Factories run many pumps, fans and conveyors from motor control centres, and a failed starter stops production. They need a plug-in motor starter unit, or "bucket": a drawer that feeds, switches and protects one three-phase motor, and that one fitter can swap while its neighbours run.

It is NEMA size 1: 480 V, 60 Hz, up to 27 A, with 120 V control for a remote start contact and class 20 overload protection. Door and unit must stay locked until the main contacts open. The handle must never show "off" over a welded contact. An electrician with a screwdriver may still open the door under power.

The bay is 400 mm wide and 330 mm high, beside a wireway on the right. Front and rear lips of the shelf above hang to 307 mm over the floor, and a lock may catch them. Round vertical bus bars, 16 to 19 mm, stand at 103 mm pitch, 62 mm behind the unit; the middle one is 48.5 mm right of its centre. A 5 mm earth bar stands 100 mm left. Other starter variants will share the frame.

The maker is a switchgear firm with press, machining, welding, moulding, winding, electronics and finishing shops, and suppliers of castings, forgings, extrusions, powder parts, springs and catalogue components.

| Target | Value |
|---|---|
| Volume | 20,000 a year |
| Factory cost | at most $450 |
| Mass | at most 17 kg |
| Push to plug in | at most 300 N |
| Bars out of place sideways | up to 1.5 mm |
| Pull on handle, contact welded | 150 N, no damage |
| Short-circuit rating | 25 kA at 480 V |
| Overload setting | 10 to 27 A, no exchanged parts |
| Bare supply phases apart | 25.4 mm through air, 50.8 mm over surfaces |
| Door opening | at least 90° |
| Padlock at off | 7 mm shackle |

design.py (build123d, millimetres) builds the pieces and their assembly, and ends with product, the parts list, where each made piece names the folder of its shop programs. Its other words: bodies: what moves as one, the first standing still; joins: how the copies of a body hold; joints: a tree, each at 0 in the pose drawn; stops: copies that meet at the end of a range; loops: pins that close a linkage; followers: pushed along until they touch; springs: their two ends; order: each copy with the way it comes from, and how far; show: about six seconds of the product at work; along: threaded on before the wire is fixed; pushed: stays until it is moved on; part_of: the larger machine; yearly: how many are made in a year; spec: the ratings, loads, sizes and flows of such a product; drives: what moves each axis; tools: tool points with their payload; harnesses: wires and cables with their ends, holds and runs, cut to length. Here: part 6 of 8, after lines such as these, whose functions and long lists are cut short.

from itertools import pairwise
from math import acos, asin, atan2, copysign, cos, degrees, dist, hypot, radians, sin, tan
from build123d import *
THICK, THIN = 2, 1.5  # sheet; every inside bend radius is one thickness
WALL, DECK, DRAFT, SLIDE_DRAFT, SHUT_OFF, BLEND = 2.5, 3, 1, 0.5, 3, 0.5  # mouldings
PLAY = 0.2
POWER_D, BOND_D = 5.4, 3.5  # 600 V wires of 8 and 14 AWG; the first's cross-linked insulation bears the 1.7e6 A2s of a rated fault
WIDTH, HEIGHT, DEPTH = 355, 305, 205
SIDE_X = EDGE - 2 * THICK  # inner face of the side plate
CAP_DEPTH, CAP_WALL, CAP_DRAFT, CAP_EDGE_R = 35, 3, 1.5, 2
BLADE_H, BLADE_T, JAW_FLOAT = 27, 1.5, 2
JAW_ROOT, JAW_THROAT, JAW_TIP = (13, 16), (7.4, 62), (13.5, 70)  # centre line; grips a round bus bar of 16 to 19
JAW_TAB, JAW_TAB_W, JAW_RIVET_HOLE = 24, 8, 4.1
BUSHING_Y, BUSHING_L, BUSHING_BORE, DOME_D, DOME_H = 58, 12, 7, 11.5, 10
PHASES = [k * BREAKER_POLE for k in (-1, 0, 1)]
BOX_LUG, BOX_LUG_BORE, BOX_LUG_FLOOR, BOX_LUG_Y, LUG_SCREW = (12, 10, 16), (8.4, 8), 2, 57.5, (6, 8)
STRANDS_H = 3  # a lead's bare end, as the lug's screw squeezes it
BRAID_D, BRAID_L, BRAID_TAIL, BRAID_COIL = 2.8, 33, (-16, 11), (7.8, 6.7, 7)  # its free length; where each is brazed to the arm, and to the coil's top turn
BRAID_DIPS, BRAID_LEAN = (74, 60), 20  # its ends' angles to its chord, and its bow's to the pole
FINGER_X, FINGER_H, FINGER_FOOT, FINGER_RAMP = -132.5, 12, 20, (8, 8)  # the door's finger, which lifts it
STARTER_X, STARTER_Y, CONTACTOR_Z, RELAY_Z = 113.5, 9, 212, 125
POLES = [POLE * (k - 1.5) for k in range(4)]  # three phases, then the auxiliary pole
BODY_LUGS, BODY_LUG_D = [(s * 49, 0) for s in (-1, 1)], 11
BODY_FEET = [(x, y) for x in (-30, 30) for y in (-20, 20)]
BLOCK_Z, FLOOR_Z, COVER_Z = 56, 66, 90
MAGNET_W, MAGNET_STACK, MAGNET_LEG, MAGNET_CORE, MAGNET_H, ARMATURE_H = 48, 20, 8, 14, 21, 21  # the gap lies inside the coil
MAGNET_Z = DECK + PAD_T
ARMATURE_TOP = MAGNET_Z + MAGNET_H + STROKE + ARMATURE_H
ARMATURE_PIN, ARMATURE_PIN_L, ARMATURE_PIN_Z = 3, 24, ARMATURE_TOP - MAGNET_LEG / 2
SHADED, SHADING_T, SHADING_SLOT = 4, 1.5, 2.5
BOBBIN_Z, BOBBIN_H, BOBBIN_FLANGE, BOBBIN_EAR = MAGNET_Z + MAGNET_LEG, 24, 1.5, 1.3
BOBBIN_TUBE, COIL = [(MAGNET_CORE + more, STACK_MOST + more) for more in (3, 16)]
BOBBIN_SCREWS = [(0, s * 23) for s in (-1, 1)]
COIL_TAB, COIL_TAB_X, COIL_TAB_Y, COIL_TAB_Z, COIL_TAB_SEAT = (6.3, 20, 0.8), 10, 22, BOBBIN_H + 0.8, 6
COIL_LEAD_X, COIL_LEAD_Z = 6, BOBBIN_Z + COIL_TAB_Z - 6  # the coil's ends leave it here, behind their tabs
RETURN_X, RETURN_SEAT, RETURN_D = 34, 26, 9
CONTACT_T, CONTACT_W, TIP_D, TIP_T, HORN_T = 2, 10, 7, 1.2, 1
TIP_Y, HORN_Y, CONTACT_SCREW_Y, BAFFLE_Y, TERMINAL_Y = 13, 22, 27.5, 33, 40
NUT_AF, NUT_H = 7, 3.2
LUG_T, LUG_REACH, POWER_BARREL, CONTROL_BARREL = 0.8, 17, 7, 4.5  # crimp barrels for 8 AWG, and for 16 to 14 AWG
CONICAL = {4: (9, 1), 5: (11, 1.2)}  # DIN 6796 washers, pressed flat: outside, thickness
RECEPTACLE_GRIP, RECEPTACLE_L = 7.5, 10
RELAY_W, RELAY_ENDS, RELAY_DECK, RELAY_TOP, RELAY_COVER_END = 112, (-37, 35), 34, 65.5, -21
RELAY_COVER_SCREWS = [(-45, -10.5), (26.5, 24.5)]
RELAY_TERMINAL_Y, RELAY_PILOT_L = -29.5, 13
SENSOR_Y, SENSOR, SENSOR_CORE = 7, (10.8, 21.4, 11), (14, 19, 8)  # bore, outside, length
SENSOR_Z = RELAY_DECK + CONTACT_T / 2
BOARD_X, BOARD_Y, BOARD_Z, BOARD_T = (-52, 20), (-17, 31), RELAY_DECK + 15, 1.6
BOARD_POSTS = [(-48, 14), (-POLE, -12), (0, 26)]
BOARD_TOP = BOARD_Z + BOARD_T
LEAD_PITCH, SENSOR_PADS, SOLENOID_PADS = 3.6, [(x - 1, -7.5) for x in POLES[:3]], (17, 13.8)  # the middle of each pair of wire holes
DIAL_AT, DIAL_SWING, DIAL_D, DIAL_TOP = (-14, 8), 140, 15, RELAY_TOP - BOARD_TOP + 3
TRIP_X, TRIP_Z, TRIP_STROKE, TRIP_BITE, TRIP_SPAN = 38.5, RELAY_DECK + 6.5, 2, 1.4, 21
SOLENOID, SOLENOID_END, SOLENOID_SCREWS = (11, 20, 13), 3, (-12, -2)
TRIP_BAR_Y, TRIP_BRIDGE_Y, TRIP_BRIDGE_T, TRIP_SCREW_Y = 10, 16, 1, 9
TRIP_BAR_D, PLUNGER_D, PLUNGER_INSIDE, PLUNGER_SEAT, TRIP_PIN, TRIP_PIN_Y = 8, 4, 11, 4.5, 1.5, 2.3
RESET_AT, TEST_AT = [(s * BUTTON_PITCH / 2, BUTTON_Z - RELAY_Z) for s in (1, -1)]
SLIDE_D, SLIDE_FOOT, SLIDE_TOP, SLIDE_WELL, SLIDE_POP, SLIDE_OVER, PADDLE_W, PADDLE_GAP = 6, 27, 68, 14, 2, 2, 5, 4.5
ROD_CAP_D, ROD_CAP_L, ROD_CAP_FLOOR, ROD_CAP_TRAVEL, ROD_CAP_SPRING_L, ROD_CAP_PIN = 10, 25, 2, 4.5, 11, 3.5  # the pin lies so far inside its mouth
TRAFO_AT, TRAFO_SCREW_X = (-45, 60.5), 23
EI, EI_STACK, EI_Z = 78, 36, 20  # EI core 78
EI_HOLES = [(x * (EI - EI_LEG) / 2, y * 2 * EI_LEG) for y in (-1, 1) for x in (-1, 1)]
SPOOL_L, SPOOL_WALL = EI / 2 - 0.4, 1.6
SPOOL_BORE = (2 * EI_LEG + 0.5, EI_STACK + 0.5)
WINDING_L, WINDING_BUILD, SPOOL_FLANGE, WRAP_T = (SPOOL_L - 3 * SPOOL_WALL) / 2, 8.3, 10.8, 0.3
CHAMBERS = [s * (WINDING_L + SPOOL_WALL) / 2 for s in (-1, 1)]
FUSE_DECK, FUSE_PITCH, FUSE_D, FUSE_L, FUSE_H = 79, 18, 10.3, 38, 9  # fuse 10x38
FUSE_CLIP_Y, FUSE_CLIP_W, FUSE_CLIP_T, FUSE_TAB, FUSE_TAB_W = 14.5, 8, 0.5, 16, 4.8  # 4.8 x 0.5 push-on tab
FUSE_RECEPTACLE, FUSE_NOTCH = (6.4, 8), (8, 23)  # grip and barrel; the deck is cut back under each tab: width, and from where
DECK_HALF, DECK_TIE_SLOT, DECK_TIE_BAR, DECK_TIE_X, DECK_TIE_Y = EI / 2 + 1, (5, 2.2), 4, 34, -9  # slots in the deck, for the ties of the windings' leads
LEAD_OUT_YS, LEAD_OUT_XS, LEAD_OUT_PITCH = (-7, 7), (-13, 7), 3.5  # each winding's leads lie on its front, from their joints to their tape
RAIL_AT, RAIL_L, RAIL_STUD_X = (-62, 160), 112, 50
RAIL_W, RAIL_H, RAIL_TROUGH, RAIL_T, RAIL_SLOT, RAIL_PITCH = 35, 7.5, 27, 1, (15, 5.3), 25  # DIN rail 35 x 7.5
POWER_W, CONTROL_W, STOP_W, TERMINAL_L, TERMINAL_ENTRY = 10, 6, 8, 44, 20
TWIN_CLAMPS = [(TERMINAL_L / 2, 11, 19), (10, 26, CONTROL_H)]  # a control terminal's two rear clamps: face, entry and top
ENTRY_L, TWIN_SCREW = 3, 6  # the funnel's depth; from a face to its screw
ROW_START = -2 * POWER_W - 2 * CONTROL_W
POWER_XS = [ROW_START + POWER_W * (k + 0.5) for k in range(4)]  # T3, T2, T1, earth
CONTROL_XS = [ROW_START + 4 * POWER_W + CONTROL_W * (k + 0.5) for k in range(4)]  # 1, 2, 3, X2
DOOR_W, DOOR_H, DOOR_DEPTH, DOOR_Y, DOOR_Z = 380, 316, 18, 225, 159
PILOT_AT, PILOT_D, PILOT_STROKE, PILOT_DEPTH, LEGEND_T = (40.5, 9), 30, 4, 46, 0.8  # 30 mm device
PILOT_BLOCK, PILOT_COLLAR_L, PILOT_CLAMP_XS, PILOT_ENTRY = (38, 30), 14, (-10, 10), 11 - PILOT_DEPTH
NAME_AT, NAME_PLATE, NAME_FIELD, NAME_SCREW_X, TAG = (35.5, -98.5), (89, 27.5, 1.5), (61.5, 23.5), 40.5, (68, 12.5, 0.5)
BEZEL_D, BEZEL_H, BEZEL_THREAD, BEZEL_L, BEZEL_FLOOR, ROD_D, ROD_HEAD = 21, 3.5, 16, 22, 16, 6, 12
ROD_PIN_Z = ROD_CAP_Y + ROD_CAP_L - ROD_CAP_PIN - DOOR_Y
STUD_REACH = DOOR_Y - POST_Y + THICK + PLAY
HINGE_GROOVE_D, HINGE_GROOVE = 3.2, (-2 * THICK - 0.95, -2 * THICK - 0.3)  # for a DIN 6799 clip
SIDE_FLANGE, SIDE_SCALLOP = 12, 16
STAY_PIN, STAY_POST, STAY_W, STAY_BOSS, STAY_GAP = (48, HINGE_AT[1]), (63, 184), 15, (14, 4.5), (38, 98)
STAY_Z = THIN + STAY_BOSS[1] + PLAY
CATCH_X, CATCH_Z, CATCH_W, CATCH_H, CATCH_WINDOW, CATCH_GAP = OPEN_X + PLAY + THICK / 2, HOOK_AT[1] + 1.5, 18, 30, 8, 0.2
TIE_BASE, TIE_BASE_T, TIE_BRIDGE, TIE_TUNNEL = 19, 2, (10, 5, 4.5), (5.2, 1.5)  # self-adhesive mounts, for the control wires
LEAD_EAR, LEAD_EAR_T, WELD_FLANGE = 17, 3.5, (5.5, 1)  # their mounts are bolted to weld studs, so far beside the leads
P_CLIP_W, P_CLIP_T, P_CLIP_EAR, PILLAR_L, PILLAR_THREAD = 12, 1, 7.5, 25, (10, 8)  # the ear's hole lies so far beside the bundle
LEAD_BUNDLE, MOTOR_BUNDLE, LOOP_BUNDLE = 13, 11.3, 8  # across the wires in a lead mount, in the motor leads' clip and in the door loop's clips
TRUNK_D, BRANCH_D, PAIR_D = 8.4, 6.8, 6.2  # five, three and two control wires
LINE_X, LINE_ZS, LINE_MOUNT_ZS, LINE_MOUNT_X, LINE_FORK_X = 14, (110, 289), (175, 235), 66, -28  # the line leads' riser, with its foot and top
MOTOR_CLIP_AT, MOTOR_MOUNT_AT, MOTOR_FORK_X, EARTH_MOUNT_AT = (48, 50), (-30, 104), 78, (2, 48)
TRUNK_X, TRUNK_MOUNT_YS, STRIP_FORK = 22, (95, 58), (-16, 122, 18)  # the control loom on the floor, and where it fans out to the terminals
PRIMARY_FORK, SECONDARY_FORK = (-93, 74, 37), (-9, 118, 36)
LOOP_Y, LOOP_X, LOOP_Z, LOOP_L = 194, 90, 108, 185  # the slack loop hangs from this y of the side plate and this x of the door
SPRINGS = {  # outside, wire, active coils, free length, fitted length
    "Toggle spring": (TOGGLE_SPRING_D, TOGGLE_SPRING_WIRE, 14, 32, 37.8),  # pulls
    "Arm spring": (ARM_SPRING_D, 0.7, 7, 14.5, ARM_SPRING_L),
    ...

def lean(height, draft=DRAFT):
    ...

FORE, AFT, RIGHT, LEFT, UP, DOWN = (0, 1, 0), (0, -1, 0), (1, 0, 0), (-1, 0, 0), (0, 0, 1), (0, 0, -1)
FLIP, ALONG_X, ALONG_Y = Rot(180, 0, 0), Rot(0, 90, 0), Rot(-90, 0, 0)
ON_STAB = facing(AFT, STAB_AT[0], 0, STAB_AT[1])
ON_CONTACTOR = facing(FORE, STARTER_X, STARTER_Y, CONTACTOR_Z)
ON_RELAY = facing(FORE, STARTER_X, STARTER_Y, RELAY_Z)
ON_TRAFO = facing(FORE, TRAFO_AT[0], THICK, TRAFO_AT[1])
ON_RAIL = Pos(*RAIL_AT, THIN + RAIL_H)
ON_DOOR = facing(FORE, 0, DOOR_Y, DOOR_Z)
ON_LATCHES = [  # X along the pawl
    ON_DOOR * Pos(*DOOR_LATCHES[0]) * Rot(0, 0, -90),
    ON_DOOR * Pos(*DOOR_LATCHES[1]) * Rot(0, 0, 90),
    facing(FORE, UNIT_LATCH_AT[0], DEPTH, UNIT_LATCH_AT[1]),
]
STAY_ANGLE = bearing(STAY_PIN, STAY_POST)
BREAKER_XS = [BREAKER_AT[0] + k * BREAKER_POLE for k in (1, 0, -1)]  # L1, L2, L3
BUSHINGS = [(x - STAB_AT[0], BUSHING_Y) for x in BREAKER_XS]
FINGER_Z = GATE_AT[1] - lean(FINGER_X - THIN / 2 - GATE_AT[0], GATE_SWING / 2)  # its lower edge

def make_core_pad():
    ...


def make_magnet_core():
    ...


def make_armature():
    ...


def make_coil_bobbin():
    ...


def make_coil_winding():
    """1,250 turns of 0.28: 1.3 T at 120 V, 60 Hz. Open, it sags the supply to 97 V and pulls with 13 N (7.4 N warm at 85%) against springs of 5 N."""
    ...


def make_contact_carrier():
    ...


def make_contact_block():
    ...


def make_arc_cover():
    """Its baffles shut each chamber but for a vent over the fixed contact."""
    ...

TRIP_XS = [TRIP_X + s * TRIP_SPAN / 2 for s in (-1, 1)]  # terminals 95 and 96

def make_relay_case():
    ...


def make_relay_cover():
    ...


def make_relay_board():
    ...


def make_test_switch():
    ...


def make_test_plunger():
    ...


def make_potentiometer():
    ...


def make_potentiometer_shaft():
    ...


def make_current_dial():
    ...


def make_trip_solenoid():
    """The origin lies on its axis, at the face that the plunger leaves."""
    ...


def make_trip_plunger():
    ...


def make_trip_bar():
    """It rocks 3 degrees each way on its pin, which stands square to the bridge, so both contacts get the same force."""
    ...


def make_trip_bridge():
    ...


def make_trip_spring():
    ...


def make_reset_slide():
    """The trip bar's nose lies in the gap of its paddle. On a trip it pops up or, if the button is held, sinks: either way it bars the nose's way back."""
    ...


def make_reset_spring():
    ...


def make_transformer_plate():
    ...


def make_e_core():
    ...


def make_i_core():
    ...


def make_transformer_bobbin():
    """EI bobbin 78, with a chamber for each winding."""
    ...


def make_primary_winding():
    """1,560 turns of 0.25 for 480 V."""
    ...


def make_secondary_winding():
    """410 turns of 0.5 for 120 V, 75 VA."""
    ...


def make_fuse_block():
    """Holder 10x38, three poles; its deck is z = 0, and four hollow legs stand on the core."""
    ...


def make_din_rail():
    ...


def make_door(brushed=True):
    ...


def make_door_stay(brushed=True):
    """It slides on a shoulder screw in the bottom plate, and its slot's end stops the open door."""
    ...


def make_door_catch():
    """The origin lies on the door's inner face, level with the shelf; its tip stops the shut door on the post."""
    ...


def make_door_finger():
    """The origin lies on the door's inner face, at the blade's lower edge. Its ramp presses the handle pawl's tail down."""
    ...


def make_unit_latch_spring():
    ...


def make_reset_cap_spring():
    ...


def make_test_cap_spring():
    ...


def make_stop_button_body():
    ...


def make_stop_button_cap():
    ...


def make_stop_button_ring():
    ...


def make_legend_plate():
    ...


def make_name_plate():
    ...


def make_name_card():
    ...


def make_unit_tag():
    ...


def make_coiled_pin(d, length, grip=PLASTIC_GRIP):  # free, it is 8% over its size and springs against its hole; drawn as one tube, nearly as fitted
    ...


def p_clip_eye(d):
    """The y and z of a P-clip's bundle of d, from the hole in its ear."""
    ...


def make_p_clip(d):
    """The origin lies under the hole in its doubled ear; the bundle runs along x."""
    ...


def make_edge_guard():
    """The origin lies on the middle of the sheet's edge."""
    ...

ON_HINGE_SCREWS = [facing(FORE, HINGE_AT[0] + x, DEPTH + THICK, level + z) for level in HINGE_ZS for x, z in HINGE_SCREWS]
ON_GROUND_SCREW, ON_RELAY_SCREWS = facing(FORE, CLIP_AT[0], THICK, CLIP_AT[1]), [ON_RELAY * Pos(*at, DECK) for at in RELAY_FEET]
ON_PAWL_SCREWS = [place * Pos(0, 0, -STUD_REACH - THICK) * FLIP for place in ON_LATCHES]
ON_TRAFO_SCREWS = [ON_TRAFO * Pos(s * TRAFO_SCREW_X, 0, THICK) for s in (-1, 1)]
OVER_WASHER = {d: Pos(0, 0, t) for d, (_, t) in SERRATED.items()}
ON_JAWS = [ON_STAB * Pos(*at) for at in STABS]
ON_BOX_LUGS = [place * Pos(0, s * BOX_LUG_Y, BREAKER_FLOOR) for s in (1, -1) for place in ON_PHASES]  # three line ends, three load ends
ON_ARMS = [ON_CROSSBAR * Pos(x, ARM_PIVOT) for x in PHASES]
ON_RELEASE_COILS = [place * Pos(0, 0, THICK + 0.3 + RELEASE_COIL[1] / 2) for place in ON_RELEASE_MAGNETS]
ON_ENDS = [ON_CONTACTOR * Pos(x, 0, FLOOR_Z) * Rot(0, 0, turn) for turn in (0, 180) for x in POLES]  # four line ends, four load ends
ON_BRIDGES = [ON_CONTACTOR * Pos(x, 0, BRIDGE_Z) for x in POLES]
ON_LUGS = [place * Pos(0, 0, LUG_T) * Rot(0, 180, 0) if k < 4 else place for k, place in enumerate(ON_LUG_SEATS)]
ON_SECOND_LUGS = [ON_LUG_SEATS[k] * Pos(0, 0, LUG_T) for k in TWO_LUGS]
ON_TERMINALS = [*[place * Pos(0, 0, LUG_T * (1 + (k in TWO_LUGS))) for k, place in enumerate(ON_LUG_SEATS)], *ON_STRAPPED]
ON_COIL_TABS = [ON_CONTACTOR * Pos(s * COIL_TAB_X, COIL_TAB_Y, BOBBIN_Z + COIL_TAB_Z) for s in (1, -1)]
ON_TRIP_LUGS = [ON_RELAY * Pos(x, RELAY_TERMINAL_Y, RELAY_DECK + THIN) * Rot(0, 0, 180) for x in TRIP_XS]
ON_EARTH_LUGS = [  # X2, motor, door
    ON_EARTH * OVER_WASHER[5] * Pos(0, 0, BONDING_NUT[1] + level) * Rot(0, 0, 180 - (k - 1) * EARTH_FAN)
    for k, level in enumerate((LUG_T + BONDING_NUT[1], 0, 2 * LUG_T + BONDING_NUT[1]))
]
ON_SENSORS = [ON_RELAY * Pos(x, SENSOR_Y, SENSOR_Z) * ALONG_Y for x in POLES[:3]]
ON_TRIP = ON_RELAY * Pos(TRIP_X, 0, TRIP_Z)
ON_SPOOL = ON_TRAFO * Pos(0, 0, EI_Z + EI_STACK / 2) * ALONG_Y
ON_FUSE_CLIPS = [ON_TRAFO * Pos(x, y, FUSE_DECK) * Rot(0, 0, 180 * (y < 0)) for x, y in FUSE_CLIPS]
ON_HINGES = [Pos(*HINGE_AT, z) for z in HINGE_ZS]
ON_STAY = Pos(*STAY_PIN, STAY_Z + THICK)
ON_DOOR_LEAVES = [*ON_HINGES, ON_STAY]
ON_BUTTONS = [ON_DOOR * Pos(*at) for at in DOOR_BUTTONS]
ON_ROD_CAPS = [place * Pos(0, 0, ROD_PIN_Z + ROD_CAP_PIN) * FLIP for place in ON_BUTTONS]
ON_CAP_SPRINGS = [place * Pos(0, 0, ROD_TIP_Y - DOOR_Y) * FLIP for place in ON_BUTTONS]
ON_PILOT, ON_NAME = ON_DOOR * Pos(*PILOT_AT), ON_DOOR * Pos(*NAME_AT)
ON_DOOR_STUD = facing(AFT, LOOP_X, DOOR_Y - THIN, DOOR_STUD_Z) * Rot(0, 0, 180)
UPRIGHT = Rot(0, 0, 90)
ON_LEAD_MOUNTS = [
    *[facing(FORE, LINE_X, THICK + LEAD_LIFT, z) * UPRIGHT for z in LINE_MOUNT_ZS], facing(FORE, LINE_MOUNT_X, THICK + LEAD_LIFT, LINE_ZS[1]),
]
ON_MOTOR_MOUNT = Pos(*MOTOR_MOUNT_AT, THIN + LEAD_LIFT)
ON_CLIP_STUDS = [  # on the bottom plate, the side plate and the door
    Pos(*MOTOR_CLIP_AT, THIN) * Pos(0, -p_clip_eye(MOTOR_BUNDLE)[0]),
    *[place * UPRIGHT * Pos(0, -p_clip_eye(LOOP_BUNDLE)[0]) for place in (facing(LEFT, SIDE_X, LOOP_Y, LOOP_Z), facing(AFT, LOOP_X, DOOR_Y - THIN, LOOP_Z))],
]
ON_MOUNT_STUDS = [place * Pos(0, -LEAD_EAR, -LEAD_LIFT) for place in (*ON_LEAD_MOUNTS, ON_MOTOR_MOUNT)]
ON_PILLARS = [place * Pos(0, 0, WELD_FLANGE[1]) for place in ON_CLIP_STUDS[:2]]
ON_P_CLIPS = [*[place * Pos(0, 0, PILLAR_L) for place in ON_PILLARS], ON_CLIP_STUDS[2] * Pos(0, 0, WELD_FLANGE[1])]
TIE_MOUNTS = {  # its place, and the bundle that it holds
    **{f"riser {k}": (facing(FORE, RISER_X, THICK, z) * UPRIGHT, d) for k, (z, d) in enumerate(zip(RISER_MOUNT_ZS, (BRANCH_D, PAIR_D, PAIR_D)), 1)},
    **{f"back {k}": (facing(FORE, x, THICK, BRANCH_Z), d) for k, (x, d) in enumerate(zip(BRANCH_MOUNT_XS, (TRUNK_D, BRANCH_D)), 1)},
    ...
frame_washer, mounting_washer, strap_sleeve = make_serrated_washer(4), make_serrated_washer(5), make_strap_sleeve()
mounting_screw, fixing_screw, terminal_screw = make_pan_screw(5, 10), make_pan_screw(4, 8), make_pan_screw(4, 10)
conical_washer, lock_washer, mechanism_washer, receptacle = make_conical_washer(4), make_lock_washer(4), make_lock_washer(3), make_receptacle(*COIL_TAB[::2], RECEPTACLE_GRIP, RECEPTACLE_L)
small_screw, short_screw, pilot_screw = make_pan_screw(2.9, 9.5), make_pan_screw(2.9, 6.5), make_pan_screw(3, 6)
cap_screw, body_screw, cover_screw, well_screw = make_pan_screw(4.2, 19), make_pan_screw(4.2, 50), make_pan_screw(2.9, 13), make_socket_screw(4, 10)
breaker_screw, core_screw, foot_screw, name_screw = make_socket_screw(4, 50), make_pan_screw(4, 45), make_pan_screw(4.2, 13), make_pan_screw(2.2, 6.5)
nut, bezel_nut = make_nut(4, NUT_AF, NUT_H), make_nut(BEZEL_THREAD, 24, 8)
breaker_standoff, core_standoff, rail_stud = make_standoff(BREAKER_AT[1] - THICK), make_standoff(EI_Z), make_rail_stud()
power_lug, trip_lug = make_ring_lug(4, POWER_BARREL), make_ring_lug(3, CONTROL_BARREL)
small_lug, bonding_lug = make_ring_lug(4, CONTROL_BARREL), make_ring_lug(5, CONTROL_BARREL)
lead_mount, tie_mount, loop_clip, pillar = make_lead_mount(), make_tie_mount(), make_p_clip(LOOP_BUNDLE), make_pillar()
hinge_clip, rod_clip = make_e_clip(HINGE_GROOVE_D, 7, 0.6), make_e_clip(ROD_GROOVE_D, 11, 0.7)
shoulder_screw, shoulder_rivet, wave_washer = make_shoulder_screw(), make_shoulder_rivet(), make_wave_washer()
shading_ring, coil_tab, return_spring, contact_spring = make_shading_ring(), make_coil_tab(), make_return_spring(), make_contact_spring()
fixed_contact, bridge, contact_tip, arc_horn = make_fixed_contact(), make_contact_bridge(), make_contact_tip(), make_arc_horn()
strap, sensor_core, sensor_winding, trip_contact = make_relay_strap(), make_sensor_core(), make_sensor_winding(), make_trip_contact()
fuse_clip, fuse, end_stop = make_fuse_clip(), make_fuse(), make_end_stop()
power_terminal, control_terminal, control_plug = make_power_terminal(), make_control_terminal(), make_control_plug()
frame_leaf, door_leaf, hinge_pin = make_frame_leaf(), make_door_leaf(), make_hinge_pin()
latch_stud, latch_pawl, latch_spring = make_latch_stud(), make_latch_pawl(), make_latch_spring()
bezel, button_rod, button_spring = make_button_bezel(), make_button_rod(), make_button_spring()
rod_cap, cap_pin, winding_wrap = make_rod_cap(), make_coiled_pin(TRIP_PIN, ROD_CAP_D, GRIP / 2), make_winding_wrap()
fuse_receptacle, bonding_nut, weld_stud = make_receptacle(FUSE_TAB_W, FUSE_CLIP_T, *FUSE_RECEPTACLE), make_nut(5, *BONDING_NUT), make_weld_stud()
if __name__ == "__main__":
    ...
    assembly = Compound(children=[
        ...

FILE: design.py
        *[ON_CONTACTOR * Pos(*at, -THICK) * FLIP * foot_screw for at in BODY_FEET],  # Contactor screw
        ON_CONTACTOR * Pos(0, 0, DECK) * make_core_pad(),  # Core pad-1
        ON_CONTACTOR * Pos(0, 0, MAGNET_Z) * make_magnet_core(),  # Magnet core-1
        *[ON_CONTACTOR * Pos(s * (MAGNET_W - SHADED) / 2, 0, MAGNET_Z + MAGNET_H - SHADING_SLOT) * shading_ring for s in (-1, 1)],  # Shading ring
        ON_CONTACTOR * Pos(0, 0, BOBBIN_Z) * make_coil_bobbin(),  # Coil bobbin-1
        ON_CONTACTOR * Pos(0, 0, BOBBIN_Z) * make_coil_winding(),  # Coil winding-1
        *[place * coil_tab for place in ON_COIL_TABS],  # Coil tab
        *[place * Pos(0, COIL_TAB[1]) * receptacle for place in ON_COIL_TABS],  # Coil receptacle
        *[ON_CONTACTOR * Pos(*at, BOBBIN_Z + BOBBIN_EAR) * small_screw for at in BOBBIN_SCREWS],  # Bobbin screw
        *[ON_CONTACTOR * Pos(s * RETURN_X, 0, RETURN_SEAT) * return_spring for s in (-1, 1)],  # Return spring
        ON_CONTACTOR * Pos(0, 0, ARMATURE_TOP) * FLIP * make_armature(),  # Armature-1
        ON_CONTACTOR * Pos(0, -ARMATURE_PIN_L / 2, ARMATURE_PIN_Z) * ALONG_Y * make_coiled_pin(ARMATURE_PIN, ARMATURE_PIN_L),  # Armature pin-1
        ON_CONTACTOR * make_contact_carrier(),  # Contact carrier-1
        ON_CONTACTOR * make_contact_block(),  # Contact block-1
        *[place * fixed_contact for place in ON_ENDS],  # Fixed contact
        *[place * Pos(0, TIP_Y, CONTACT_T) * contact_tip for place in ON_ENDS],  # Contact tip
        *[place * bridge for place in ON_BRIDGES],  # Contact bridge
        *[place * Pos(0, s * TIP_Y) * FLIP * contact_tip for s in (1, -1) for place in ON_BRIDGES],  # Contact tip
        *[place * Pos(0, 0, CONTACT_T) * contact_spring for place in ON_BRIDGES],  # Contact spring
        *[place * Pos(0, CONTACT_SCREW_Y, CONTACT_T) * arc_horn for place in ON_ENDS],  # Arc horn
        *[place * Pos(0, CONTACT_SCREW_Y, CONTACT_T + HORN_T) * small_screw for place in ON_ENDS],  # Contact screw
        *[place * Pos(0, TERMINAL_Y, -NUT_H) * nut for place in ON_ENDS],  # Terminal nut
        ON_CONTACTOR * make_arc_cover(),  # Arc cover-1
        *[ON_CONTACTOR * Pos(*at, COVER_Z + DECK) * body_screw for at in BODY_LUGS],  # Arc cover screw

        ON_RELAY * make_relay_case(),  # Relay case-1
        *[place * OVER_WASHER[4] * fixing_screw for place in ON_RELAY_SCREWS],  # Relay screw
        ON_RELAY * make_relay_cover(),  # Relay cover-1
        *[ON_RELAY * Pos(*at, RELAY_DECK - DECK) * FLIP * cover_screw for at in RELAY_COVER_SCREWS],  # Relay cover screw
        *[ON_RELAY * Pos(x, 0) * strap for x in POLES[:3]],  # Relay strap
        *[ON_RELAY * Pos(x, RELAY_TERMINAL_Y, RELAY_DECK - NUT_H) * nut for x in POLES[:3]],  # Terminal nut
        *[place * sensor_core for place in ON_SENSORS],  # Sensor core
        *[place * sensor_winding for place in ON_SENSORS],  # Sensor winding
        *[place * strap_sleeve for place in ON_SENSORS],  # Strap sleeve
        ON_RELAY * Pos(0, 0, BOARD_Z) * make_relay_board(),  # Relay board-1
        *[ON_RELAY * Pos(*at, BOARD_TOP) * small_screw for at in BOARD_POSTS],  # Board screw
        ON_RELAY * Pos(*TEST_AT, BOARD_TOP) * make_test_switch(),  # Test switch-1
        ON_RELAY * Pos(*TEST_AT, BOARD_TOP) * make_test_plunger(),  # Test plunger-1
        ON_RELAY * Pos(*DIAL_AT, BOARD_TOP) * make_potentiometer(),  # Potentiometer-1
        ON_RELAY * Pos(*DIAL_AT, BOARD_TOP) * make_potentiometer_shaft(),  # Potentiometer shaft-1
        ON_RELAY * Pos(*DIAL_AT, BOARD_TOP) * make_current_dial(),  # Current dial-1
        ON_TRIP * Pos(0, SOLENOID_END) * make_trip_solenoid(),  # Trip solenoid-1
        ON_TRIP * Pos(0, SOLENOID_END) * ALONG_Y * UPRIGHT * make_trip_plunger(),  # Trip plunger-1
        *[ON_RELAY * Pos(TRIP_X, y, RELAY_DECK - DECK) * FLIP * pilot_screw for y in SOLENOID_SCREWS],  # Solenoid screw
        ON_TRIP * Pos(0, SOLENOID_END) * ALONG_Y * make_trip_spring(),  # Trip spring-1
        ON_TRIP * Pos(0, TRIP_BAR_Y) * ALONG_Y * UPRIGHT * make_trip_bar(),  # Trip bar-1
        ON_TRIP * Pos(0, TRIP_BAR_Y + TRIP_PIN_Y, -TRIP_BAR_D / 2) * make_coiled_pin(TRIP_PIN, TRIP_BAR_D),  # Trip pin-1
        ON_TRIP * Pos(0, TRIP_BRIDGE_Y) * ALONG_Y * make_trip_bridge(),  # Trip bridge-1
        *[ON_RELAY * Pos(x, 0, RELAY_DECK) * trip_contact for x in TRIP_XS],  # Trip contact
        *[ON_RELAY * Pos(x, TRIP_SCREW_Y, RELAY_DECK + THIN) * small_screw for x in TRIP_XS],  # Trip contact screw
        ON_RELAY * Pos(*RESET_AT) * make_reset_slide(),  # Reset slide-1
        ON_RELAY * Pos(*RESET_AT, SLIDE_WELL) * make_reset_spring(),  # Reset spring-1
        *[place * power_lug for place in (*ON_LUGS[:3], *ON_LUGS[5:])],  # Ring lug
        *[place * small_lug for place in (*ON_LUGS[3:5], ON_SECOND_LUGS[2])],  # Auxiliary lug
        *[place * small_lug for place in ON_SECOND_LUGS[:2]],  # Tap lug
        *[place * conical_washer for place in ON_TERMINALS],  # Conical washer
        *[place * Pos(0, 0, CONICAL[4][1]) * terminal_screw for place in ON_TERMINALS],  # Terminal screw
        *[place * trip_lug for place in ON_TRIP_LUGS],  # Control lug
        *[place * Pos(0, 0, LUG_T) * pilot_screw for place in ON_TRIP_LUGS],  # Control screw

        ON_TRAFO * make_transformer_plate(),  # Transformer plate-1

        *[place * OVER_WASHER[5] * mounting_screw for place in ON_TRAFO_SCREWS],  # Transformer screw
        *[ON_TRAFO * Pos(*at) * core_standoff for at in EI_HOLES],  # Core standoff
        ON_TRAFO * Pos(0, 0, EI_Z) * make_e_core(),  # E core-1
        ON_TRAFO * Pos(0, 0, EI_Z) * make_i_core(),  # I core-1
        ON_SPOOL * make_transformer_bobbin(),  # Transformer bobbin-1
        ON_SPOOL * Pos(0, 0, CHAMBERS[0]) * make_primary_winding(),  # Primary winding-1
        ON_SPOOL * Pos(0, 0, CHAMBERS[1]) * make_secondary_winding(),  # Secondary winding-1
        *[ON_SPOOL * Pos(0, 0, middle) * winding_wrap for middle in CHAMBERS],  # Winding wrap
        ON_TRAFO * Pos(0, 0, FUSE_DECK) * make_fuse_block(),  # Fuse block-1
        *[ON_TRAFO * Pos(*at, EI_Z + EI_STACK + WALL) * core_screw for at in EI_HOLES],  # Core screw
        *[place * fuse_clip for place in ON_FUSE_CLIPS],  # Fuse clip
        *[place * Pos(0, 0, FUSE_CLIP_T) * short_screw for place in ON_FUSE_CLIPS],  # Clip screw
        *[place * Pos(0, FUSE_TAB, FUSE_CLIP_T / 2) * fuse_receptacle for place in ON_FUSE_CLIPS],  # Fuse receptacle
        ON_TRAFO * Pos(-FUSE_PITCH, 0, FUSE_DECK + FUSE_H) * ALONG_Y * fuse,  # Secondary fuse-1
        *[ON_TRAFO * Pos(x, 0, FUSE_DECK + FUSE_H) * ALONG_Y * fuse for x in (0, FUSE_PITCH)],  # Primary fuse

        ON_RAIL * make_din_rail(),  # DIN rail-1
        *[ON_RAIL * Pos(s * RAIL_STUD_X, 0, -RAIL_H - THIN) * rail_stud for s in (-1, 1)],  # Rail stud
        *[ON_RAIL * Pos(s * RAIL_STUD_X, 0, RAIL_T - RAIL_H) * nut for s in (-1, 1)],  # Rail nut
        *[ON_RAIL * Pos(x, 0) * power_terminal for x in POWER_XS[:3]],  # Power terminal
        ON_RAIL * Pos(POWER_XS[3], 0) * power_terminal,  # Earth terminal-1
        *[ON_RAIL * Pos(x, 0) * control_terminal for x in CONTROL_XS],  # Control terminal
        *[ON_RAIL * Pos(x, 0) * control_plug for x in CONTROL_XS],  # Control plug
        *[ON_RAIL * Pos(s * (ROW_START - STOP_W / 2), 0) * end_stop for s in (1, -1)],  # End stop

        ON_DOOR * make_door(),  # Door-1
        *[place * frame_leaf for place in ON_HINGES],  # Frame leaf
        *[place * OVER_WASHER[4] * fixing_screw for place in ON_HINGE_SCREWS],  # Hinge screw
        *[place * door_leaf for place in ON_DOOR_LEAVES],  # Door leaf
        *[place * Pos(0, 0, THICK) * hinge_pin for place in ON_DOOR_LEAVES],  # Hinge pin
        *[place * Pos(0, 0, THICK + HINGE_GROOVE[0]) * hinge_clip for place in ON_DOOR_LEAVES],  # Hinge clip
        ON_STAY * Pos(0, 0, -THICK) * Rot(0, 0, STAY_ANGLE) * make_door_stay(),  # Door stay-1
        Pos(*STAY_POST, STAY_Z - PLAY) * shoulder_screw,  # Shoulder screw-2
        Pos(*STAY_POST, STAY_BOSS[1]) * FLIP * nut,  # Stay nut-1
        Pos(CATCH_X, DOOR_Y - THIN, CATCH_Z) * make_door_catch(),  # Door catch-1
        Pos(FINGER_X, DOOR_Y - THIN, FINGER_Z) * make_door_finger(),  # Door finger-1
        *[place * latch_stud for place in ON_LATCHES],  # Latch stud
        *[place * Pos(0, 0, -STUD_REACH) * latch_spring for place in ON_LATCHES[:2]],  # Latch spring
        ON_LATCHES[2] * Pos(0, 0, -STUD_REACH) * make_unit_latch_spring(),  # Unit latch spring-1
        *[place * Pos(0, 0, -STUD_REACH) * latch_pawl for place in ON_LATCHES],  # Latch pawl
        *[place * OVER_WASHER[4] * fixing_screw for place in ON_PAWL_SCREWS],  # Pawl screw
        *[place * bezel for place in ON_BUTTONS],  # Button bezel
        *[place * Pos(0, 0, -THIN) * FLIP * bezel_nut for place in ON_BUTTONS],  # Bezel nut
        *[place * button_rod for place in ON_BUTTONS],  # Button rod
        *[place * Pos(0, 0, -BEZEL_FLOOR) * button_spring for place in ON_BUTTONS],  # Button spring
        *[place * Pos(0, 0, -BEZEL_L) * FLIP * rod_clip for place in ON_BUTTONS],  # Rod clip
        *[place * rod_cap for place in ON_ROD_CAPS],  # Rod cap
        *[place * Pos(-ROD_CAP_D / 2, 0, ROD_PIN_Z) * ALONG_X * cap_pin for place in ON_BUTTONS],  # Cap pin
        ON_CAP_SPRINGS[0] * make_reset_cap_spring(),  # Reset cap spring-1
        ON_CAP_SPRINGS[1] * make_test_cap_spring(),  # Test cap spring-1
        ON_PILOT * make_stop_button_body(),  # Stop button body-1
        ON_PILOT * make_stop_button_cap(),  # Stop button cap-1
        ON_PILOT * make_legend_plate(),  # Legend plate-1
        ON_PILOT * Pos(0, 0, LEGEND_T) * make_stop_button_ring(),  # Ring nut-1
        ON_NAME * make_name_plate(),  # Name plate-1
        ON_NAME * make_name_card(),  # Name card-1
        *[ON_NAME * Pos(s * NAME_SCREW_X, 0, NAME_PLATE[2]) * name_screw for s in (-1, 1)],  # Name screw
        ON_NAME * Pos(0, (NAME_PLATE[1] + TAG[1]) / 2 + 0.5) * make_unit_tag(),  # Unit tag-1
        ON_DOOR_STUD * weld_stud,  # Earth stud-1
        ON_DOOR_STUD * Pos(0, 0, 1) * small_lug,  # Door earth lug-1
        ON_DOOR_STUD * Pos(0, 0, 1 + LUG_T) * conical_washer,  # Conical washer-12
        ON_DOOR_STUD * Pos(0, 0, 1 + LUG_T + CONICAL[4][1]) * nut,  # Earth nut-1

        *[place * lead_mount for place in ON_LEAD_MOUNTS],  # Lead tie mount
        ON_MOTOR_MOUNT * lead_mount,  # Floor tie mount-1
        *[place * weld_stud for place in (*ON_MOUNT_STUDS, *ON_CLIP_STUDS)],  # Mount stud
        *[place * Pos(0, 0, LEAD_EAR_T) * nut for place in ON_MOUNT_STUDS],  # Mount nut
        *[place * pillar for place in ON_PILLARS],  # Clip pillar
        ON_P_CLIPS[0] * make_p_clip(MOTOR_BUNDLE),  # Motor lead clip-1
        *[place * loop_clip for place in ON_P_CLIPS[1:]],  # Loop clip
        *[place * Pos(0, 0, 2 * P_CLIP_T) * frame_washer for place in ON_P_CLIPS],  # Frame washer
        *[place * Pos(0, 0, 2 * P_CLIP_T) * OVER_WASHER[4] * nut for place in ON_P_CLIPS],  # Mount nut
        *[place * tie_mount for place, _ in TIE_MOUNTS.values()],  # Tie mount
        Pos(SIDE_X + THICK - SIDE_FLANGE, DEPTH - THICK / 2) * make_edge_guard(),  # Edge guard-1
    ])


# ================================================================ Wiring
def spot(place, *local):
    return tuple(round(v, 2) for v in (place * Pos(*local)).position)


def heading(place, local):
    """A direction of the place, in the product's frame."""
    return tuple(round(v, 3) for v in (place * Pos(*local)).position - place.position)


def wire_end(on, by, place, at, out, **more):
    return {"on": on, "by": by, "at": spot(place, *at), "out": heading(place, out), **more}


def ring_end(on, lug, place, d=4, barrel=CONTROL_BARREL, **more):
    return wire_end(on, f"ring M{d}", place, (0, LUG_REACH, barrel / 2), FORE, drawn=lug, after=lug, **more)


def power_ring_end(on, lug, place, d=4, **more):
    return ring_end(on, lug, place, d, POWER_BARREL, mm2=10, **more)  # the barrel for 8 AWG takes 6 to 10 mm2


def box_lug_end(k, **more):
    """Bare strands under the screw of one of the breaker's lugs: 0 to 2 are its line ends, 3 to 5 its load ends."""
    side = 1 if k < 3 else -1
    return wire_end(f"Box lug-{k + 1}", "screw", ON_BOX_LUGS[k], (0, side * BOX_LUG[1] / 2, CONTACT_T + STRANDS_H / 2), (0, side, 0), **more)


def fuse_end(k):
    """Clips 0, 2 and 4 are the upper ones; the lower ones go to the transformer's windings."""
    at, receptacle = (0, FUSE_TAB + FUSE_RECEPTACLE[1], FUSE_CLIP_T / 2), f"Fuse receptacle-{k + 1}"
    return wire_end(f"Fuse clip-{k + 1}", "spade 4.8", ON_FUSE_CLIPS[k], at, FORE, drawn=receptacle, after=receptacle)


def coil_end(k):
    at, receptacle = (0, COIL_TAB[1] + RECEPTACLE_L, 0), f"Coil receptacle-{k + 1}"
    return wire_end(f"Coil tab-{k + 1}", "spade 6.3", ON_COIL_TABS[k], at, FORE, drawn=receptacle, after=receptacle)


def power_clamp(on, k):
    return wire_end(on, "screw", ON_RAIL, (POWER_XS[k], -TERMINAL_L / 2, TERMINAL_ENTRY), AFT, after=FRAMED)


def control_clamp(k, level):
    """The lower (0) or upper (1) clamp of a control terminal."""
    face, entry, _ = TWIN_CLAMPS[level]
    return wire_end(f"Control terminal-{k + 1}", "ferrule", ON_RAIL, (CONTROL_XS[k], ENTRY_L - face, entry), AFT, after=FRAMED)


def ties(*names, **more):
    """Each bundle is tied down on the bridge of its mount."""
    return {
        name: {"tie": f"Tie mount-{k}", "at": spot(place, 0, 0, TIE_BRIDGE[2] + d / 2), "along": heading(place, RIGHT), **more}
        for k, (name, (place, d)) in enumerate(TIE_MOUNTS.items(), 1) if name in names
    }


def clipped(copy, place, eye=(0, 0), **more):
    return {"by": copy, "at": spot(place, 0, *eye), "along": heading(place, RIGHT), **more}


def p_clip(copy, k, d):
    return clipped(copy, ON_P_CLIPS[k], p_clip_eye(d), after=copy)


def deck_tie(at, along):
    return {"tie": "Fuse block-1", "at": spot(ON_TRAFO, *at), "along": along, "after": "Core screw-1"}


def fork(at, along):
    return {"at": at, "along": along}


def tied(*via):
    return {"via": via, "cover": "ties"}


def harness(name, after, ends, holds, runs, wires):
    return {"name": name, "after": after, "ends": ends, "holds": holds, "runs": runs, "wires": wires}


def stab_lead(k, length, *through):
    """Brazed to its jaw's tab, and threaded through the base's bushing as the housing is shut; its bends let the jaw float."""
    jaw = wire_end(f"Stab jaw-{3 - k}", "weld", ON_JAWS[2 - k], (0, JAW_TAB, JAW_ROOT[1] + (BLADE_T + STRANDS_H) / 2), FORE)
    points = [spot(ON_STAB, *at) for at in (*through, (*BUSHINGS[k], CAP_WALL), (*BUSHINGS[k], -BUSHING_L))]
    ends = {"jaw": jaw, "breaker": box_lug_end(k, after="Breaker screw-1")}
    return harness(f"Stab lead L{k + 1}", f"Stab jaw-{3 - k}", ends, {}, [["jaw", length, *points, "breaker"]], [[f"L{k + 1}", "jaw.1", "breaker.1", POWER, MOTOR_AMPS]])


def braid(k, side):
    """Bare flexible copper, two to a pole: each is brazed to a flank of the arm's tail and to the release coil's top turn, and hangs in one bow."""
    tail = Vector(spot(ON_ARMS[k], side * (CONTACT_T + BRAID_D) / 2, *BRAID_TAIL))
    coil = Vector(spot(ON_RELEASE_COILS[k], side * BRAID_COIL[0], *BRAID_COIL[1:]))
    chord = (coil - tail).normalized()
    hang = Vector(AFT) + Vector(LEFT) * copysign(lean(1, BRAID_LEAN), PHASES[k] + side) * (side * PHASES[k] <= 0)  # toward the floor; the inner ones away from the latch
    sag = (hang - chord * hang.dot(chord)).normalized()
    leaves, arrives = [(chord + sag * lean(s, dip)).normalized() for s, dip in zip((1, -1), BRAID_DIPS)]
    return {
        "name": f"Braid L{k + 1} {'left' if side < 0 else 'right'}", "after": f"@load end {k + 1}",
        "ends": {"arm": wire_end(f"Contact arm-{k + 1}", "weld", Pos(), tail, leaves), "coil": wire_end(f"Release coil-{k + 1}", "weld", Pos(), coil, -arrives)},
        "runs": [["arm", BRAID_L, "coil"]],
        "cables": [{
            "kind": "1x5 flex cable, bare rope-laid copper", "d": BRAID_D, "finish": "copper", "from": "arm", "to": "coil",
            "cores": [[f"1L{k + 1}", "1", "1", "copper", MOTOR_AMPS / 2]],
        }],
    }


def coil_lead(k):
    """An end of the coil's own wire, sleeved, and soldered to its tab's root."""
    side = (1, -1)[k]
    ends = {
        "coil": wire_end("Coil winding-1", "lead", ON_CONTACTOR, (side * COIL_LEAD_X, COIL[1] / 2, COIL_LEAD_Z), FORE),
        "tab": wire_end(f"Coil tab-{k + 1}", "solder", ON_COIL_TABS[k], (0, COIL_TAB_SEAT + 1.5, -COIL_TAB[2] / 2), DOWN),
    }
    return harness(f"Coil lead A{2 - k}", "Coil winding-1", ends, {}, [["coil", 15.5, "tab"]], [[("95", "3")[k], "coil.1", "tab.1", "0.06 mm2 PTFE yellow", 0.15]])


def sensor_leads(k):
    """They are drawn up through the board's holes as it is lowered, soldered and trimmed."""
    at = (POLES[k], SENSOR_Y - SENSOR[2] / 2, SENSOR_Z + (SENSOR[0] + SENSOR[1]) / 4)
    ends = {
        "sensor": wire_end(f"Sensor winding-{k + 1}", "lead", ON_RELAY, at, AFT, row=heading(ON_RELAY, RIGHT), pitch=1),
        "board": {"board": "Relay board-1", "ref": f"J{k + 1}", "out": AFT},
    }
    wires = [[f"CT{k + 1}_{pin}", f"sensor.{pin}", f"board.{pin}", f"AWG28 PTFE {colour}", 0.014] for pin, colour in ((1, "yellow"), (2, "white"))]
    return harness(f"Sensor leads L{k + 1}", "@board", ends, {}, [["sensor", 14, "board"]], wires)


def solenoid_leads():
    ends = {
        "solenoid": wire_end("Trip solenoid-1", "lead", ON_TRIP, (0.6 - SOLENOID[0] / 2, -2, 2), LEFT, row=UP, pitch=1),
        "board": {"board": "Relay board-1", "ref": "J4", "out": AFT},
    }
    wires = [[net, f"solenoid.{pin}", f"board.{pin}", f"AWG28 PTFE {colour}", 0.45] for net, pin, colour in (("+12V", 1, "red"), ("COIL", 2, "black"))]  # 2 A at 5% duty
    return harness("Solenoid leads", "@board", ends, {}, [{"via": ["solenoid", 29, spot(ON_RELAY, BOARD_X[1] + 5, SOLENOID_PADS[1] - 2, TRIP_Z + 3), "board"], "cover": "twisted"}], wires)


def winding_leads(k, d):
    """The leads are soldered to the winding's ends under its wrap, and taped down on it; those of the primary and the secondary leave to opposite sides."""
    side, front = (1, -1)[k], EI_Z + (EI_STACK + SPOOL_BORE[1]) / 2 + SPOOL_WALL + WINDING_BUILD + WRAP_T
    joints, taped = [ON_TRAFO * Pos(side * x, LEAD_OUT_YS[k], front) for x in LEAD_OUT_XS]
    end = wire_end(("Primary winding-1", "Secondary winding-1")[k], "lead", joints, (0, 0, BOND_D / 2), (side, 0, 0), row=UP, pitch=LEAD_OUT_PITCH)
    return end, clipped("tape", taped, (0, d / 2), on=f"Winding wrap-{k + 1}")


def primary_leads():
    winding, tape = winding_leads(0, PAIR_D)
    ends = {"H": winding, "F1": fuse_end(3), "F2": fuse_end(5)}
    holds = {"tape": tape, "deck": deck_tie((DECK_TIE_X, LEAD_OUT_YS[0], FUSE_DECK - WALL - PAIR_D / 2), LEFT), "fork": fork(PRIMARY_FORK, DOWN)}
    runs = [["H", 20.1, "tape", 27.4, "deck"], tied("deck", 24.5, "fork"), ["fork", 73, "F1"], ["fork", 54, "F2"]]
    wires = [["H1", "F1.1", "H.1", PRIMARY, PRIMARY_AMPS], ["H2", "F2.1", "H.2", PRIMARY, PRIMARY_AMPS]]
    return harness("Primary leads", "@transformer", ends, holds, runs, wires)


def secondary_leads():
    """X2 has two leads, one of them its earth. The pair to the terminals keeps below the fuses, which pull out forward."""
    winding, tape = winding_leads(1, BRANCH_D)
    ends = {
        "X": winding, "F3 in": fuse_end(1), "F3 out": fuse_end(0), "TB1": control_clamp(0, 1), "TBX2": control_clamp(3, 1),
        "stud": ring_end("Earth screw-1", "Bonding lug-1", ON_EARTH_LUGS[0], 5),
    }
    holds = {"tape": tape, "deck": deck_tie((-DECK_HALF - BRANCH_D / 2, DECK_TIE_Y, FUSE_DECK - WALL / 2), DOWN), "fork": fork(SECONDARY_FORK, (-1, 1, 0))}
    runs = [
        ["X", 20.1, "tape", 53, (-5, 72, 68), "deck"], ["tape", 109, (0, 52, 72), (0, 24, 86), "stud"],
        ["deck", 64, (-14, 81, 13), "F3 in"], ["F3 out", 88, (-14, 81, 111), "deck"],
        tied("deck", 52, (1, 95, 35), "fork"), ["fork", 61, (-44, 126, 38), "TB1"], ["fork", 40, "TBX2"],
    ]
    wires = [
        ["X1", "X.1", "F3 in.1", CONTROL, CONTROL_AMPS], ["1", "F3 out.1", "TB1.1", CONTROL, CONTROL_AMPS],
        ["X2", "X.2", "TBX2.1", NEUTRAL, CONTROL_AMPS], ["X2>PE", "X.3", "stud.1", BOND],
    ]
    return harness("Secondary leads", "@transformer", ends, holds, runs, wires)

def line_leads():
    """From the breaker, where they are clamped before the transformer is in the way, to the contactor; the transformer's two taps come back with them."""
    y, (low, top) = spot(ON_BOX_LUGS[3], 0, 0, CONTACT_T + STRANDS_H / 2)[1], LINE_ZS
    ends = {
        **{f"Q{k + 1}": box_lug_end(3 + k) for k in range(3)},
        **{f"L{k}": power_ring_end(f"Fixed contact-{k}", f"Ring lug-{k}", ON_LUGS[k - 1]) for k in (1, 2, 3)},
        **{f"tap {k}": ring_end(f"Fixed contact-{k}", f"Tap lug-{k}", ON_SECOND_LUGS[k - 1]) for k in (1, 2)},
        **{f"F{k}": fuse_end(2 * k) for k in (1, 2)},
    }
    holds = {"foot": fork((LINE_FORK_X, y, low), RIGHT), **{f"mount {k}": clipped(f"Lead tie mount-{k}", place) for k, place in enumerate(ON_LEAD_MOUNTS, 1)}}
    runs = [
        *[[f"Q{k + 1}", length, (BREAKER_XS[k] + 6, y, low + 6), "foot"] for k, length in enumerate((36, 66, 96))],
        *[[f"F{k + 1}", length, (TRAFO_AT[0] - k * FUSE_PITCH, 60, low), "foot"] for k, length in enumerate((74, 86))],
        tied("foot", 84, "mount 1", 60, "mount 2", 85, "mount 3"),
        *[["mount 3", length, (STARTER_X - POLES[k] - 4, 45, top), f"L{k + 1}"] for k, length in enumerate((130, 111, 93))],
        *[["mount 3", length, (STARTER_X - POLES[k] - 10, 45, top + 3), f"tap {k + 1}"] for k, length in enumerate((131, 113))],
    ]
    wires = [
        *[[f"1L{k}", f"Q{k}.1", f"L{k}.1", POWER, MOTOR_AMPS] for k in (1, 2, 3)],
        *[[f"1L{k}", f"tap {k}.1", f"F{k}.1", TAP, PRIMARY_AMPS] for k in (1, 2)],
    ]
    return harness("Line leads", "Bail screw-2", ends, holds, runs, wires)


def motor_leads():
    """They bridge the door's stay and the control loom; the motor's earth, as thick as they are, joins them on the floor."""
    ends = {
        **{f"OL{k}": power_ring_end(f"Relay strap-{k}", f"Ring lug-{3 + k}", ON_LUGS[4 + k]) for k in (1, 2, 3)},
        **{f"T{k}": power_clamp(f"Power terminal-{4 - k}", 3 - k) for k in (1, 2, 3)},
        "stud": power_ring_end("Earth screw-1", "Earth lug-1", ON_EARTH_LUGS[1], 5), "PE": power_clamp("Earth terminal-1", 3),
    }
    clip = p_clip("Motor lead clip-1", 0, MOTOR_BUNDLE)
    holds = {
        "fork": fork((MOTOR_FORK_X, *clip["at"][1:]), LEFT), "clip": clip, "mount": clipped("Floor tie mount-1", ON_MOTOR_MOUNT, after=FRAMED), **ties("earth", after=FRAMED),
    }
    runs = [
        *[[f"OL{k}", length, "fork"] for k, length in enumerate((95, 73, 57), 1)], tied("fork", 30, "clip", 105, "mount"),
        ["stud", 125, (10, 10, 35), "earth", 78, (-3, 94, 10), "mount"],
        *[["mount", length, end] for end, length in (("PE", 54), ("T1", 62), ("T2", 72), ("T3", 82))],
    ]
    wires = [*[[f"T{k}", f"OL{k}.1", f"T{k}.1", POWER, MOTOR_AMPS] for k in (1, 2, 3)], ["PE", "stud.1", "PE.1", MOTOR_EARTH]]
    return harness("Motor leads", "Earth lug-1", ends, holds, runs, wires)


def coil_jumper():
    ends = {"14": ring_end("Fixed contact-4", "Auxiliary lug-1", ON_LUGS[3]), "A1": coil_end(1)}
    return harness("Coil jumper", "Auxiliary lug-1", ends, {}, [["14", 72, (100, 55, 278), "A1"]], [["3", "14.1", "A1.1", CONTROL, CONTROL_AMPS]])


def control_loom():
    """From the terminals to the starter and the door. At the hinge it hangs in a wrapped loop between two clips, which pays out as the door opens."""
    ends = {
        **{f"TB{name}": control_clamp(k, 0) for k, name in enumerate(("1", "2", "3", "X2"))}, "TB2 upper": control_clamp(1, 1),
        "13": ring_end("Fixed contact-8", "Auxiliary lug-2", ON_LUGS[4]), "14": ring_end("Fixed contact-4", "Auxiliary lug-3", ON_SECOND_LUGS[2]), "A2": coil_end(0),
        **{name: ring_end(f"Trip contact-{k}", f"Control lug-{k}", ON_TRIP_LUGS[k - 1], 3) for k, name in enumerate(("96", "95"), 1)},
        **{f"stop {k}": wire_end("Stop button body-1", "ferrule", ON_PILOT, (x, ENTRY_L - PILOT_BLOCK[1] / 2, PILOT_ENTRY), AFT, after=HUNG)
           for k, x in enumerate(PILOT_CLAMP_XS, 1)},
        "stud": ring_end("Earth screw-1", "Bonding lug-2", ON_EARTH_LUGS[2], 5),
        "door stud": ring_end("Earth stud-1", "Door earth lug-1", ON_DOOR_STUD * Pos(0, 0, WELD_FLANGE[1])),
    }
    holds = {
        "strip": fork(STRIP_FORK, RIGHT), **ties("riser 1", "riser 2", "riser 3", "back 1", "back 2"),
        **ties("floor 1", "floor 2", "side 1", "side 2", "side 3", after=FRAMED), **ties("door 1", "door 2", after=HUNG),
        "frame clip": p_clip("Loop clip-1", 1, LOOP_BUNDLE), "door clip": p_clip("Loop clip-2", 2, LOOP_BUNDLE),
    }
    runs = [
        *[[end, length, "strip"] for end, length in (("TB1", 44), ("TB2", 38), ("TB2 upper", 48), ("TB3", 32), ("TBX2", 26))],
        tied("strip", 54, "floor 1", 37, "floor 2"),
        tied("floor 2", 105, (36, 22, 40), "riser 1", 63, "riser 2", 87, "riser 3"),
        ["95", 72, (55, 28, 60), "riser 1"],
        ["riser 1", 146, (48, 30, 116), (50, 76, 120), (72, 82, 126), "13"],
        ["riser 3", 124, (48, 35, 266), (54, 74, 274), (70, 82, 281), "14"],
        ["riser 3", 106, (56, 28, 264), (88, 42, 275), "A2"],
        ["stud", 86, (34, 10, 60), "back 1"],
        ["back 1", 80, (82, 32, 52), "96"],
        tied("floor 2", 75, "back 1", 66, "back 2", 78, "side 1", 60, "side 2", 80, "side 3", 90, (154, 174, 134), "frame clip"),
        {"via": ["frame clip", LOOP_L, (116, 206, 28), "door clip"], "cover": "spiral"},
        ["door clip", 35.5, "door stud"],
        tied("door clip", 57, "door 1", 45, "door 2"),
        ["door 2", 56, "stop 1"], ["door 2", 76, "stop 2"],
    ]
    wires = [
        ["1", "TB1.1", "stop 1.1", DOOR_WIRE, CONTROL_AMPS], ["2", "stop 2.1", "TB2.1", DOOR_WIRE, CONTROL_AMPS],
        ["2", "TB2 upper.1", "13.1", CONTROL, CONTROL_AMPS], ["3", "TB3.1", "14.1", CONTROL, CONTROL_AMPS],
        ["95", "A2.1", "95.1", CONTROL, CONTROL_AMPS], ["X2", "96.1", "TBX2.1", NEUTRAL, CONTROL_AMPS], ["PE", "stud.1", "door stud.1", BOND],
    ]
    return harness("Control loom", "Bonding lug-2", ends, holds, runs, wires)


POWER, MOTOR_EARTH, TAP, BOND = "AWG8 600 V black", "AWG8 600 V green", "AWG14 600 V black", "AWG14 flex 600 V green"
PRIMARY, CONTROL, NEUTRAL, DOOR_WIRE = "AWG16 600 V black", "AWG16 600 V red", "AWG16 600 V white", "AWG16 flex 600 V red"
MOTOR_AMPS, PRIMARY_AMPS, CONTROL_AMPS = 27, 0.16, 0.63
FRAMED, HUNG = "Side screw-1", "Hinge clip-1"  # the back plate is wired first; the rest follows when bottom and side are on, and when the door hangs

HARNESSES = [
    stab_lead(0, 185, (85, 52, 20), (30, 56, 24)), stab_lead(1, 120, (-8, 47, 23)), stab_lead(2, 120, (-92, 48, 23)),
    *[braid(k, side) for k in range(3) for side in (-1, 1)],
    *[coil_lead(k) for k in range(2)], *[sensor_leads(k) for k in range(3)], solenoid_leads(),
    primary_leads(), secondary_leads(), line_leads(), motor_leads(), coil_jumper(), control_loom(),
]


# ================================================================ Product
def copies(name, *numbers):
    """Copies 1 to n, or first to last."""
    first, last = numbers if len(numbers) == 2 else (1, *numbers)
    return [f"{name}-{k}" for k in range(first, last + 1)]


def made(material, finish, *names, **more):
    return {name: {"folder": name.lower().replace(" ", "_"), "material": material, "finish": finish, **more} for name in names}


def bought(what, *names, **more):
    return {name: {"bought": what, **more} for name in names}


def thread(d, pitch, start, end, male=False):
    return {"male": male, "d": d, "pitch": pitch, "from": start, "to": end}


def cutting_screws(d, length, *names):
    """Their fluted tips cut the thread, as thermosets need."""
    pitch = {2.9: 1.1, 4.2: 1.4}[d]
    cut_thread = thread(d, -pitch, [0, 0, 0], [0, 0, -length], True)
    return bought(f"thread-cutting tapping screw, type BT, pan head {d}x{length}", *names, finish=ZINC, material="steel", threads=[cut_thread])


def put(what, way=None, travel=30, **more):
    return {"put": [what] if isinstance(what, str) else what, **({"from": way, "travel": travel} if way else {}), **more}


def group(name, *steps):
    return {"group": name, "steps": list(steps)}


def joint(name, kind, on, at, axis, span=None, **more):
    return {"name": name, "type": kind, "on": on, "moves": name, "at": at, "axis": axis, **({"range": span} if span else {}), **more}


def stop(name, at, *between):
    return {"joint": name, "at": at, "between": between}


def spring(copy, place, *bodies):
    length = SPRINGS[copy.rpartition("-")[0]][-1]
    return {"copy": copy, "from": [bodies[0], spot(place, 0, 0, 0)], "to": [bodies[1], spot(place, 0, 0, length)]}


WHITE, GREY, DOOR_GREY, HANDLE_GREY = "#e9e6e8 paint", "#85898a paint", "#66706a paint", "#3d4043 paint"
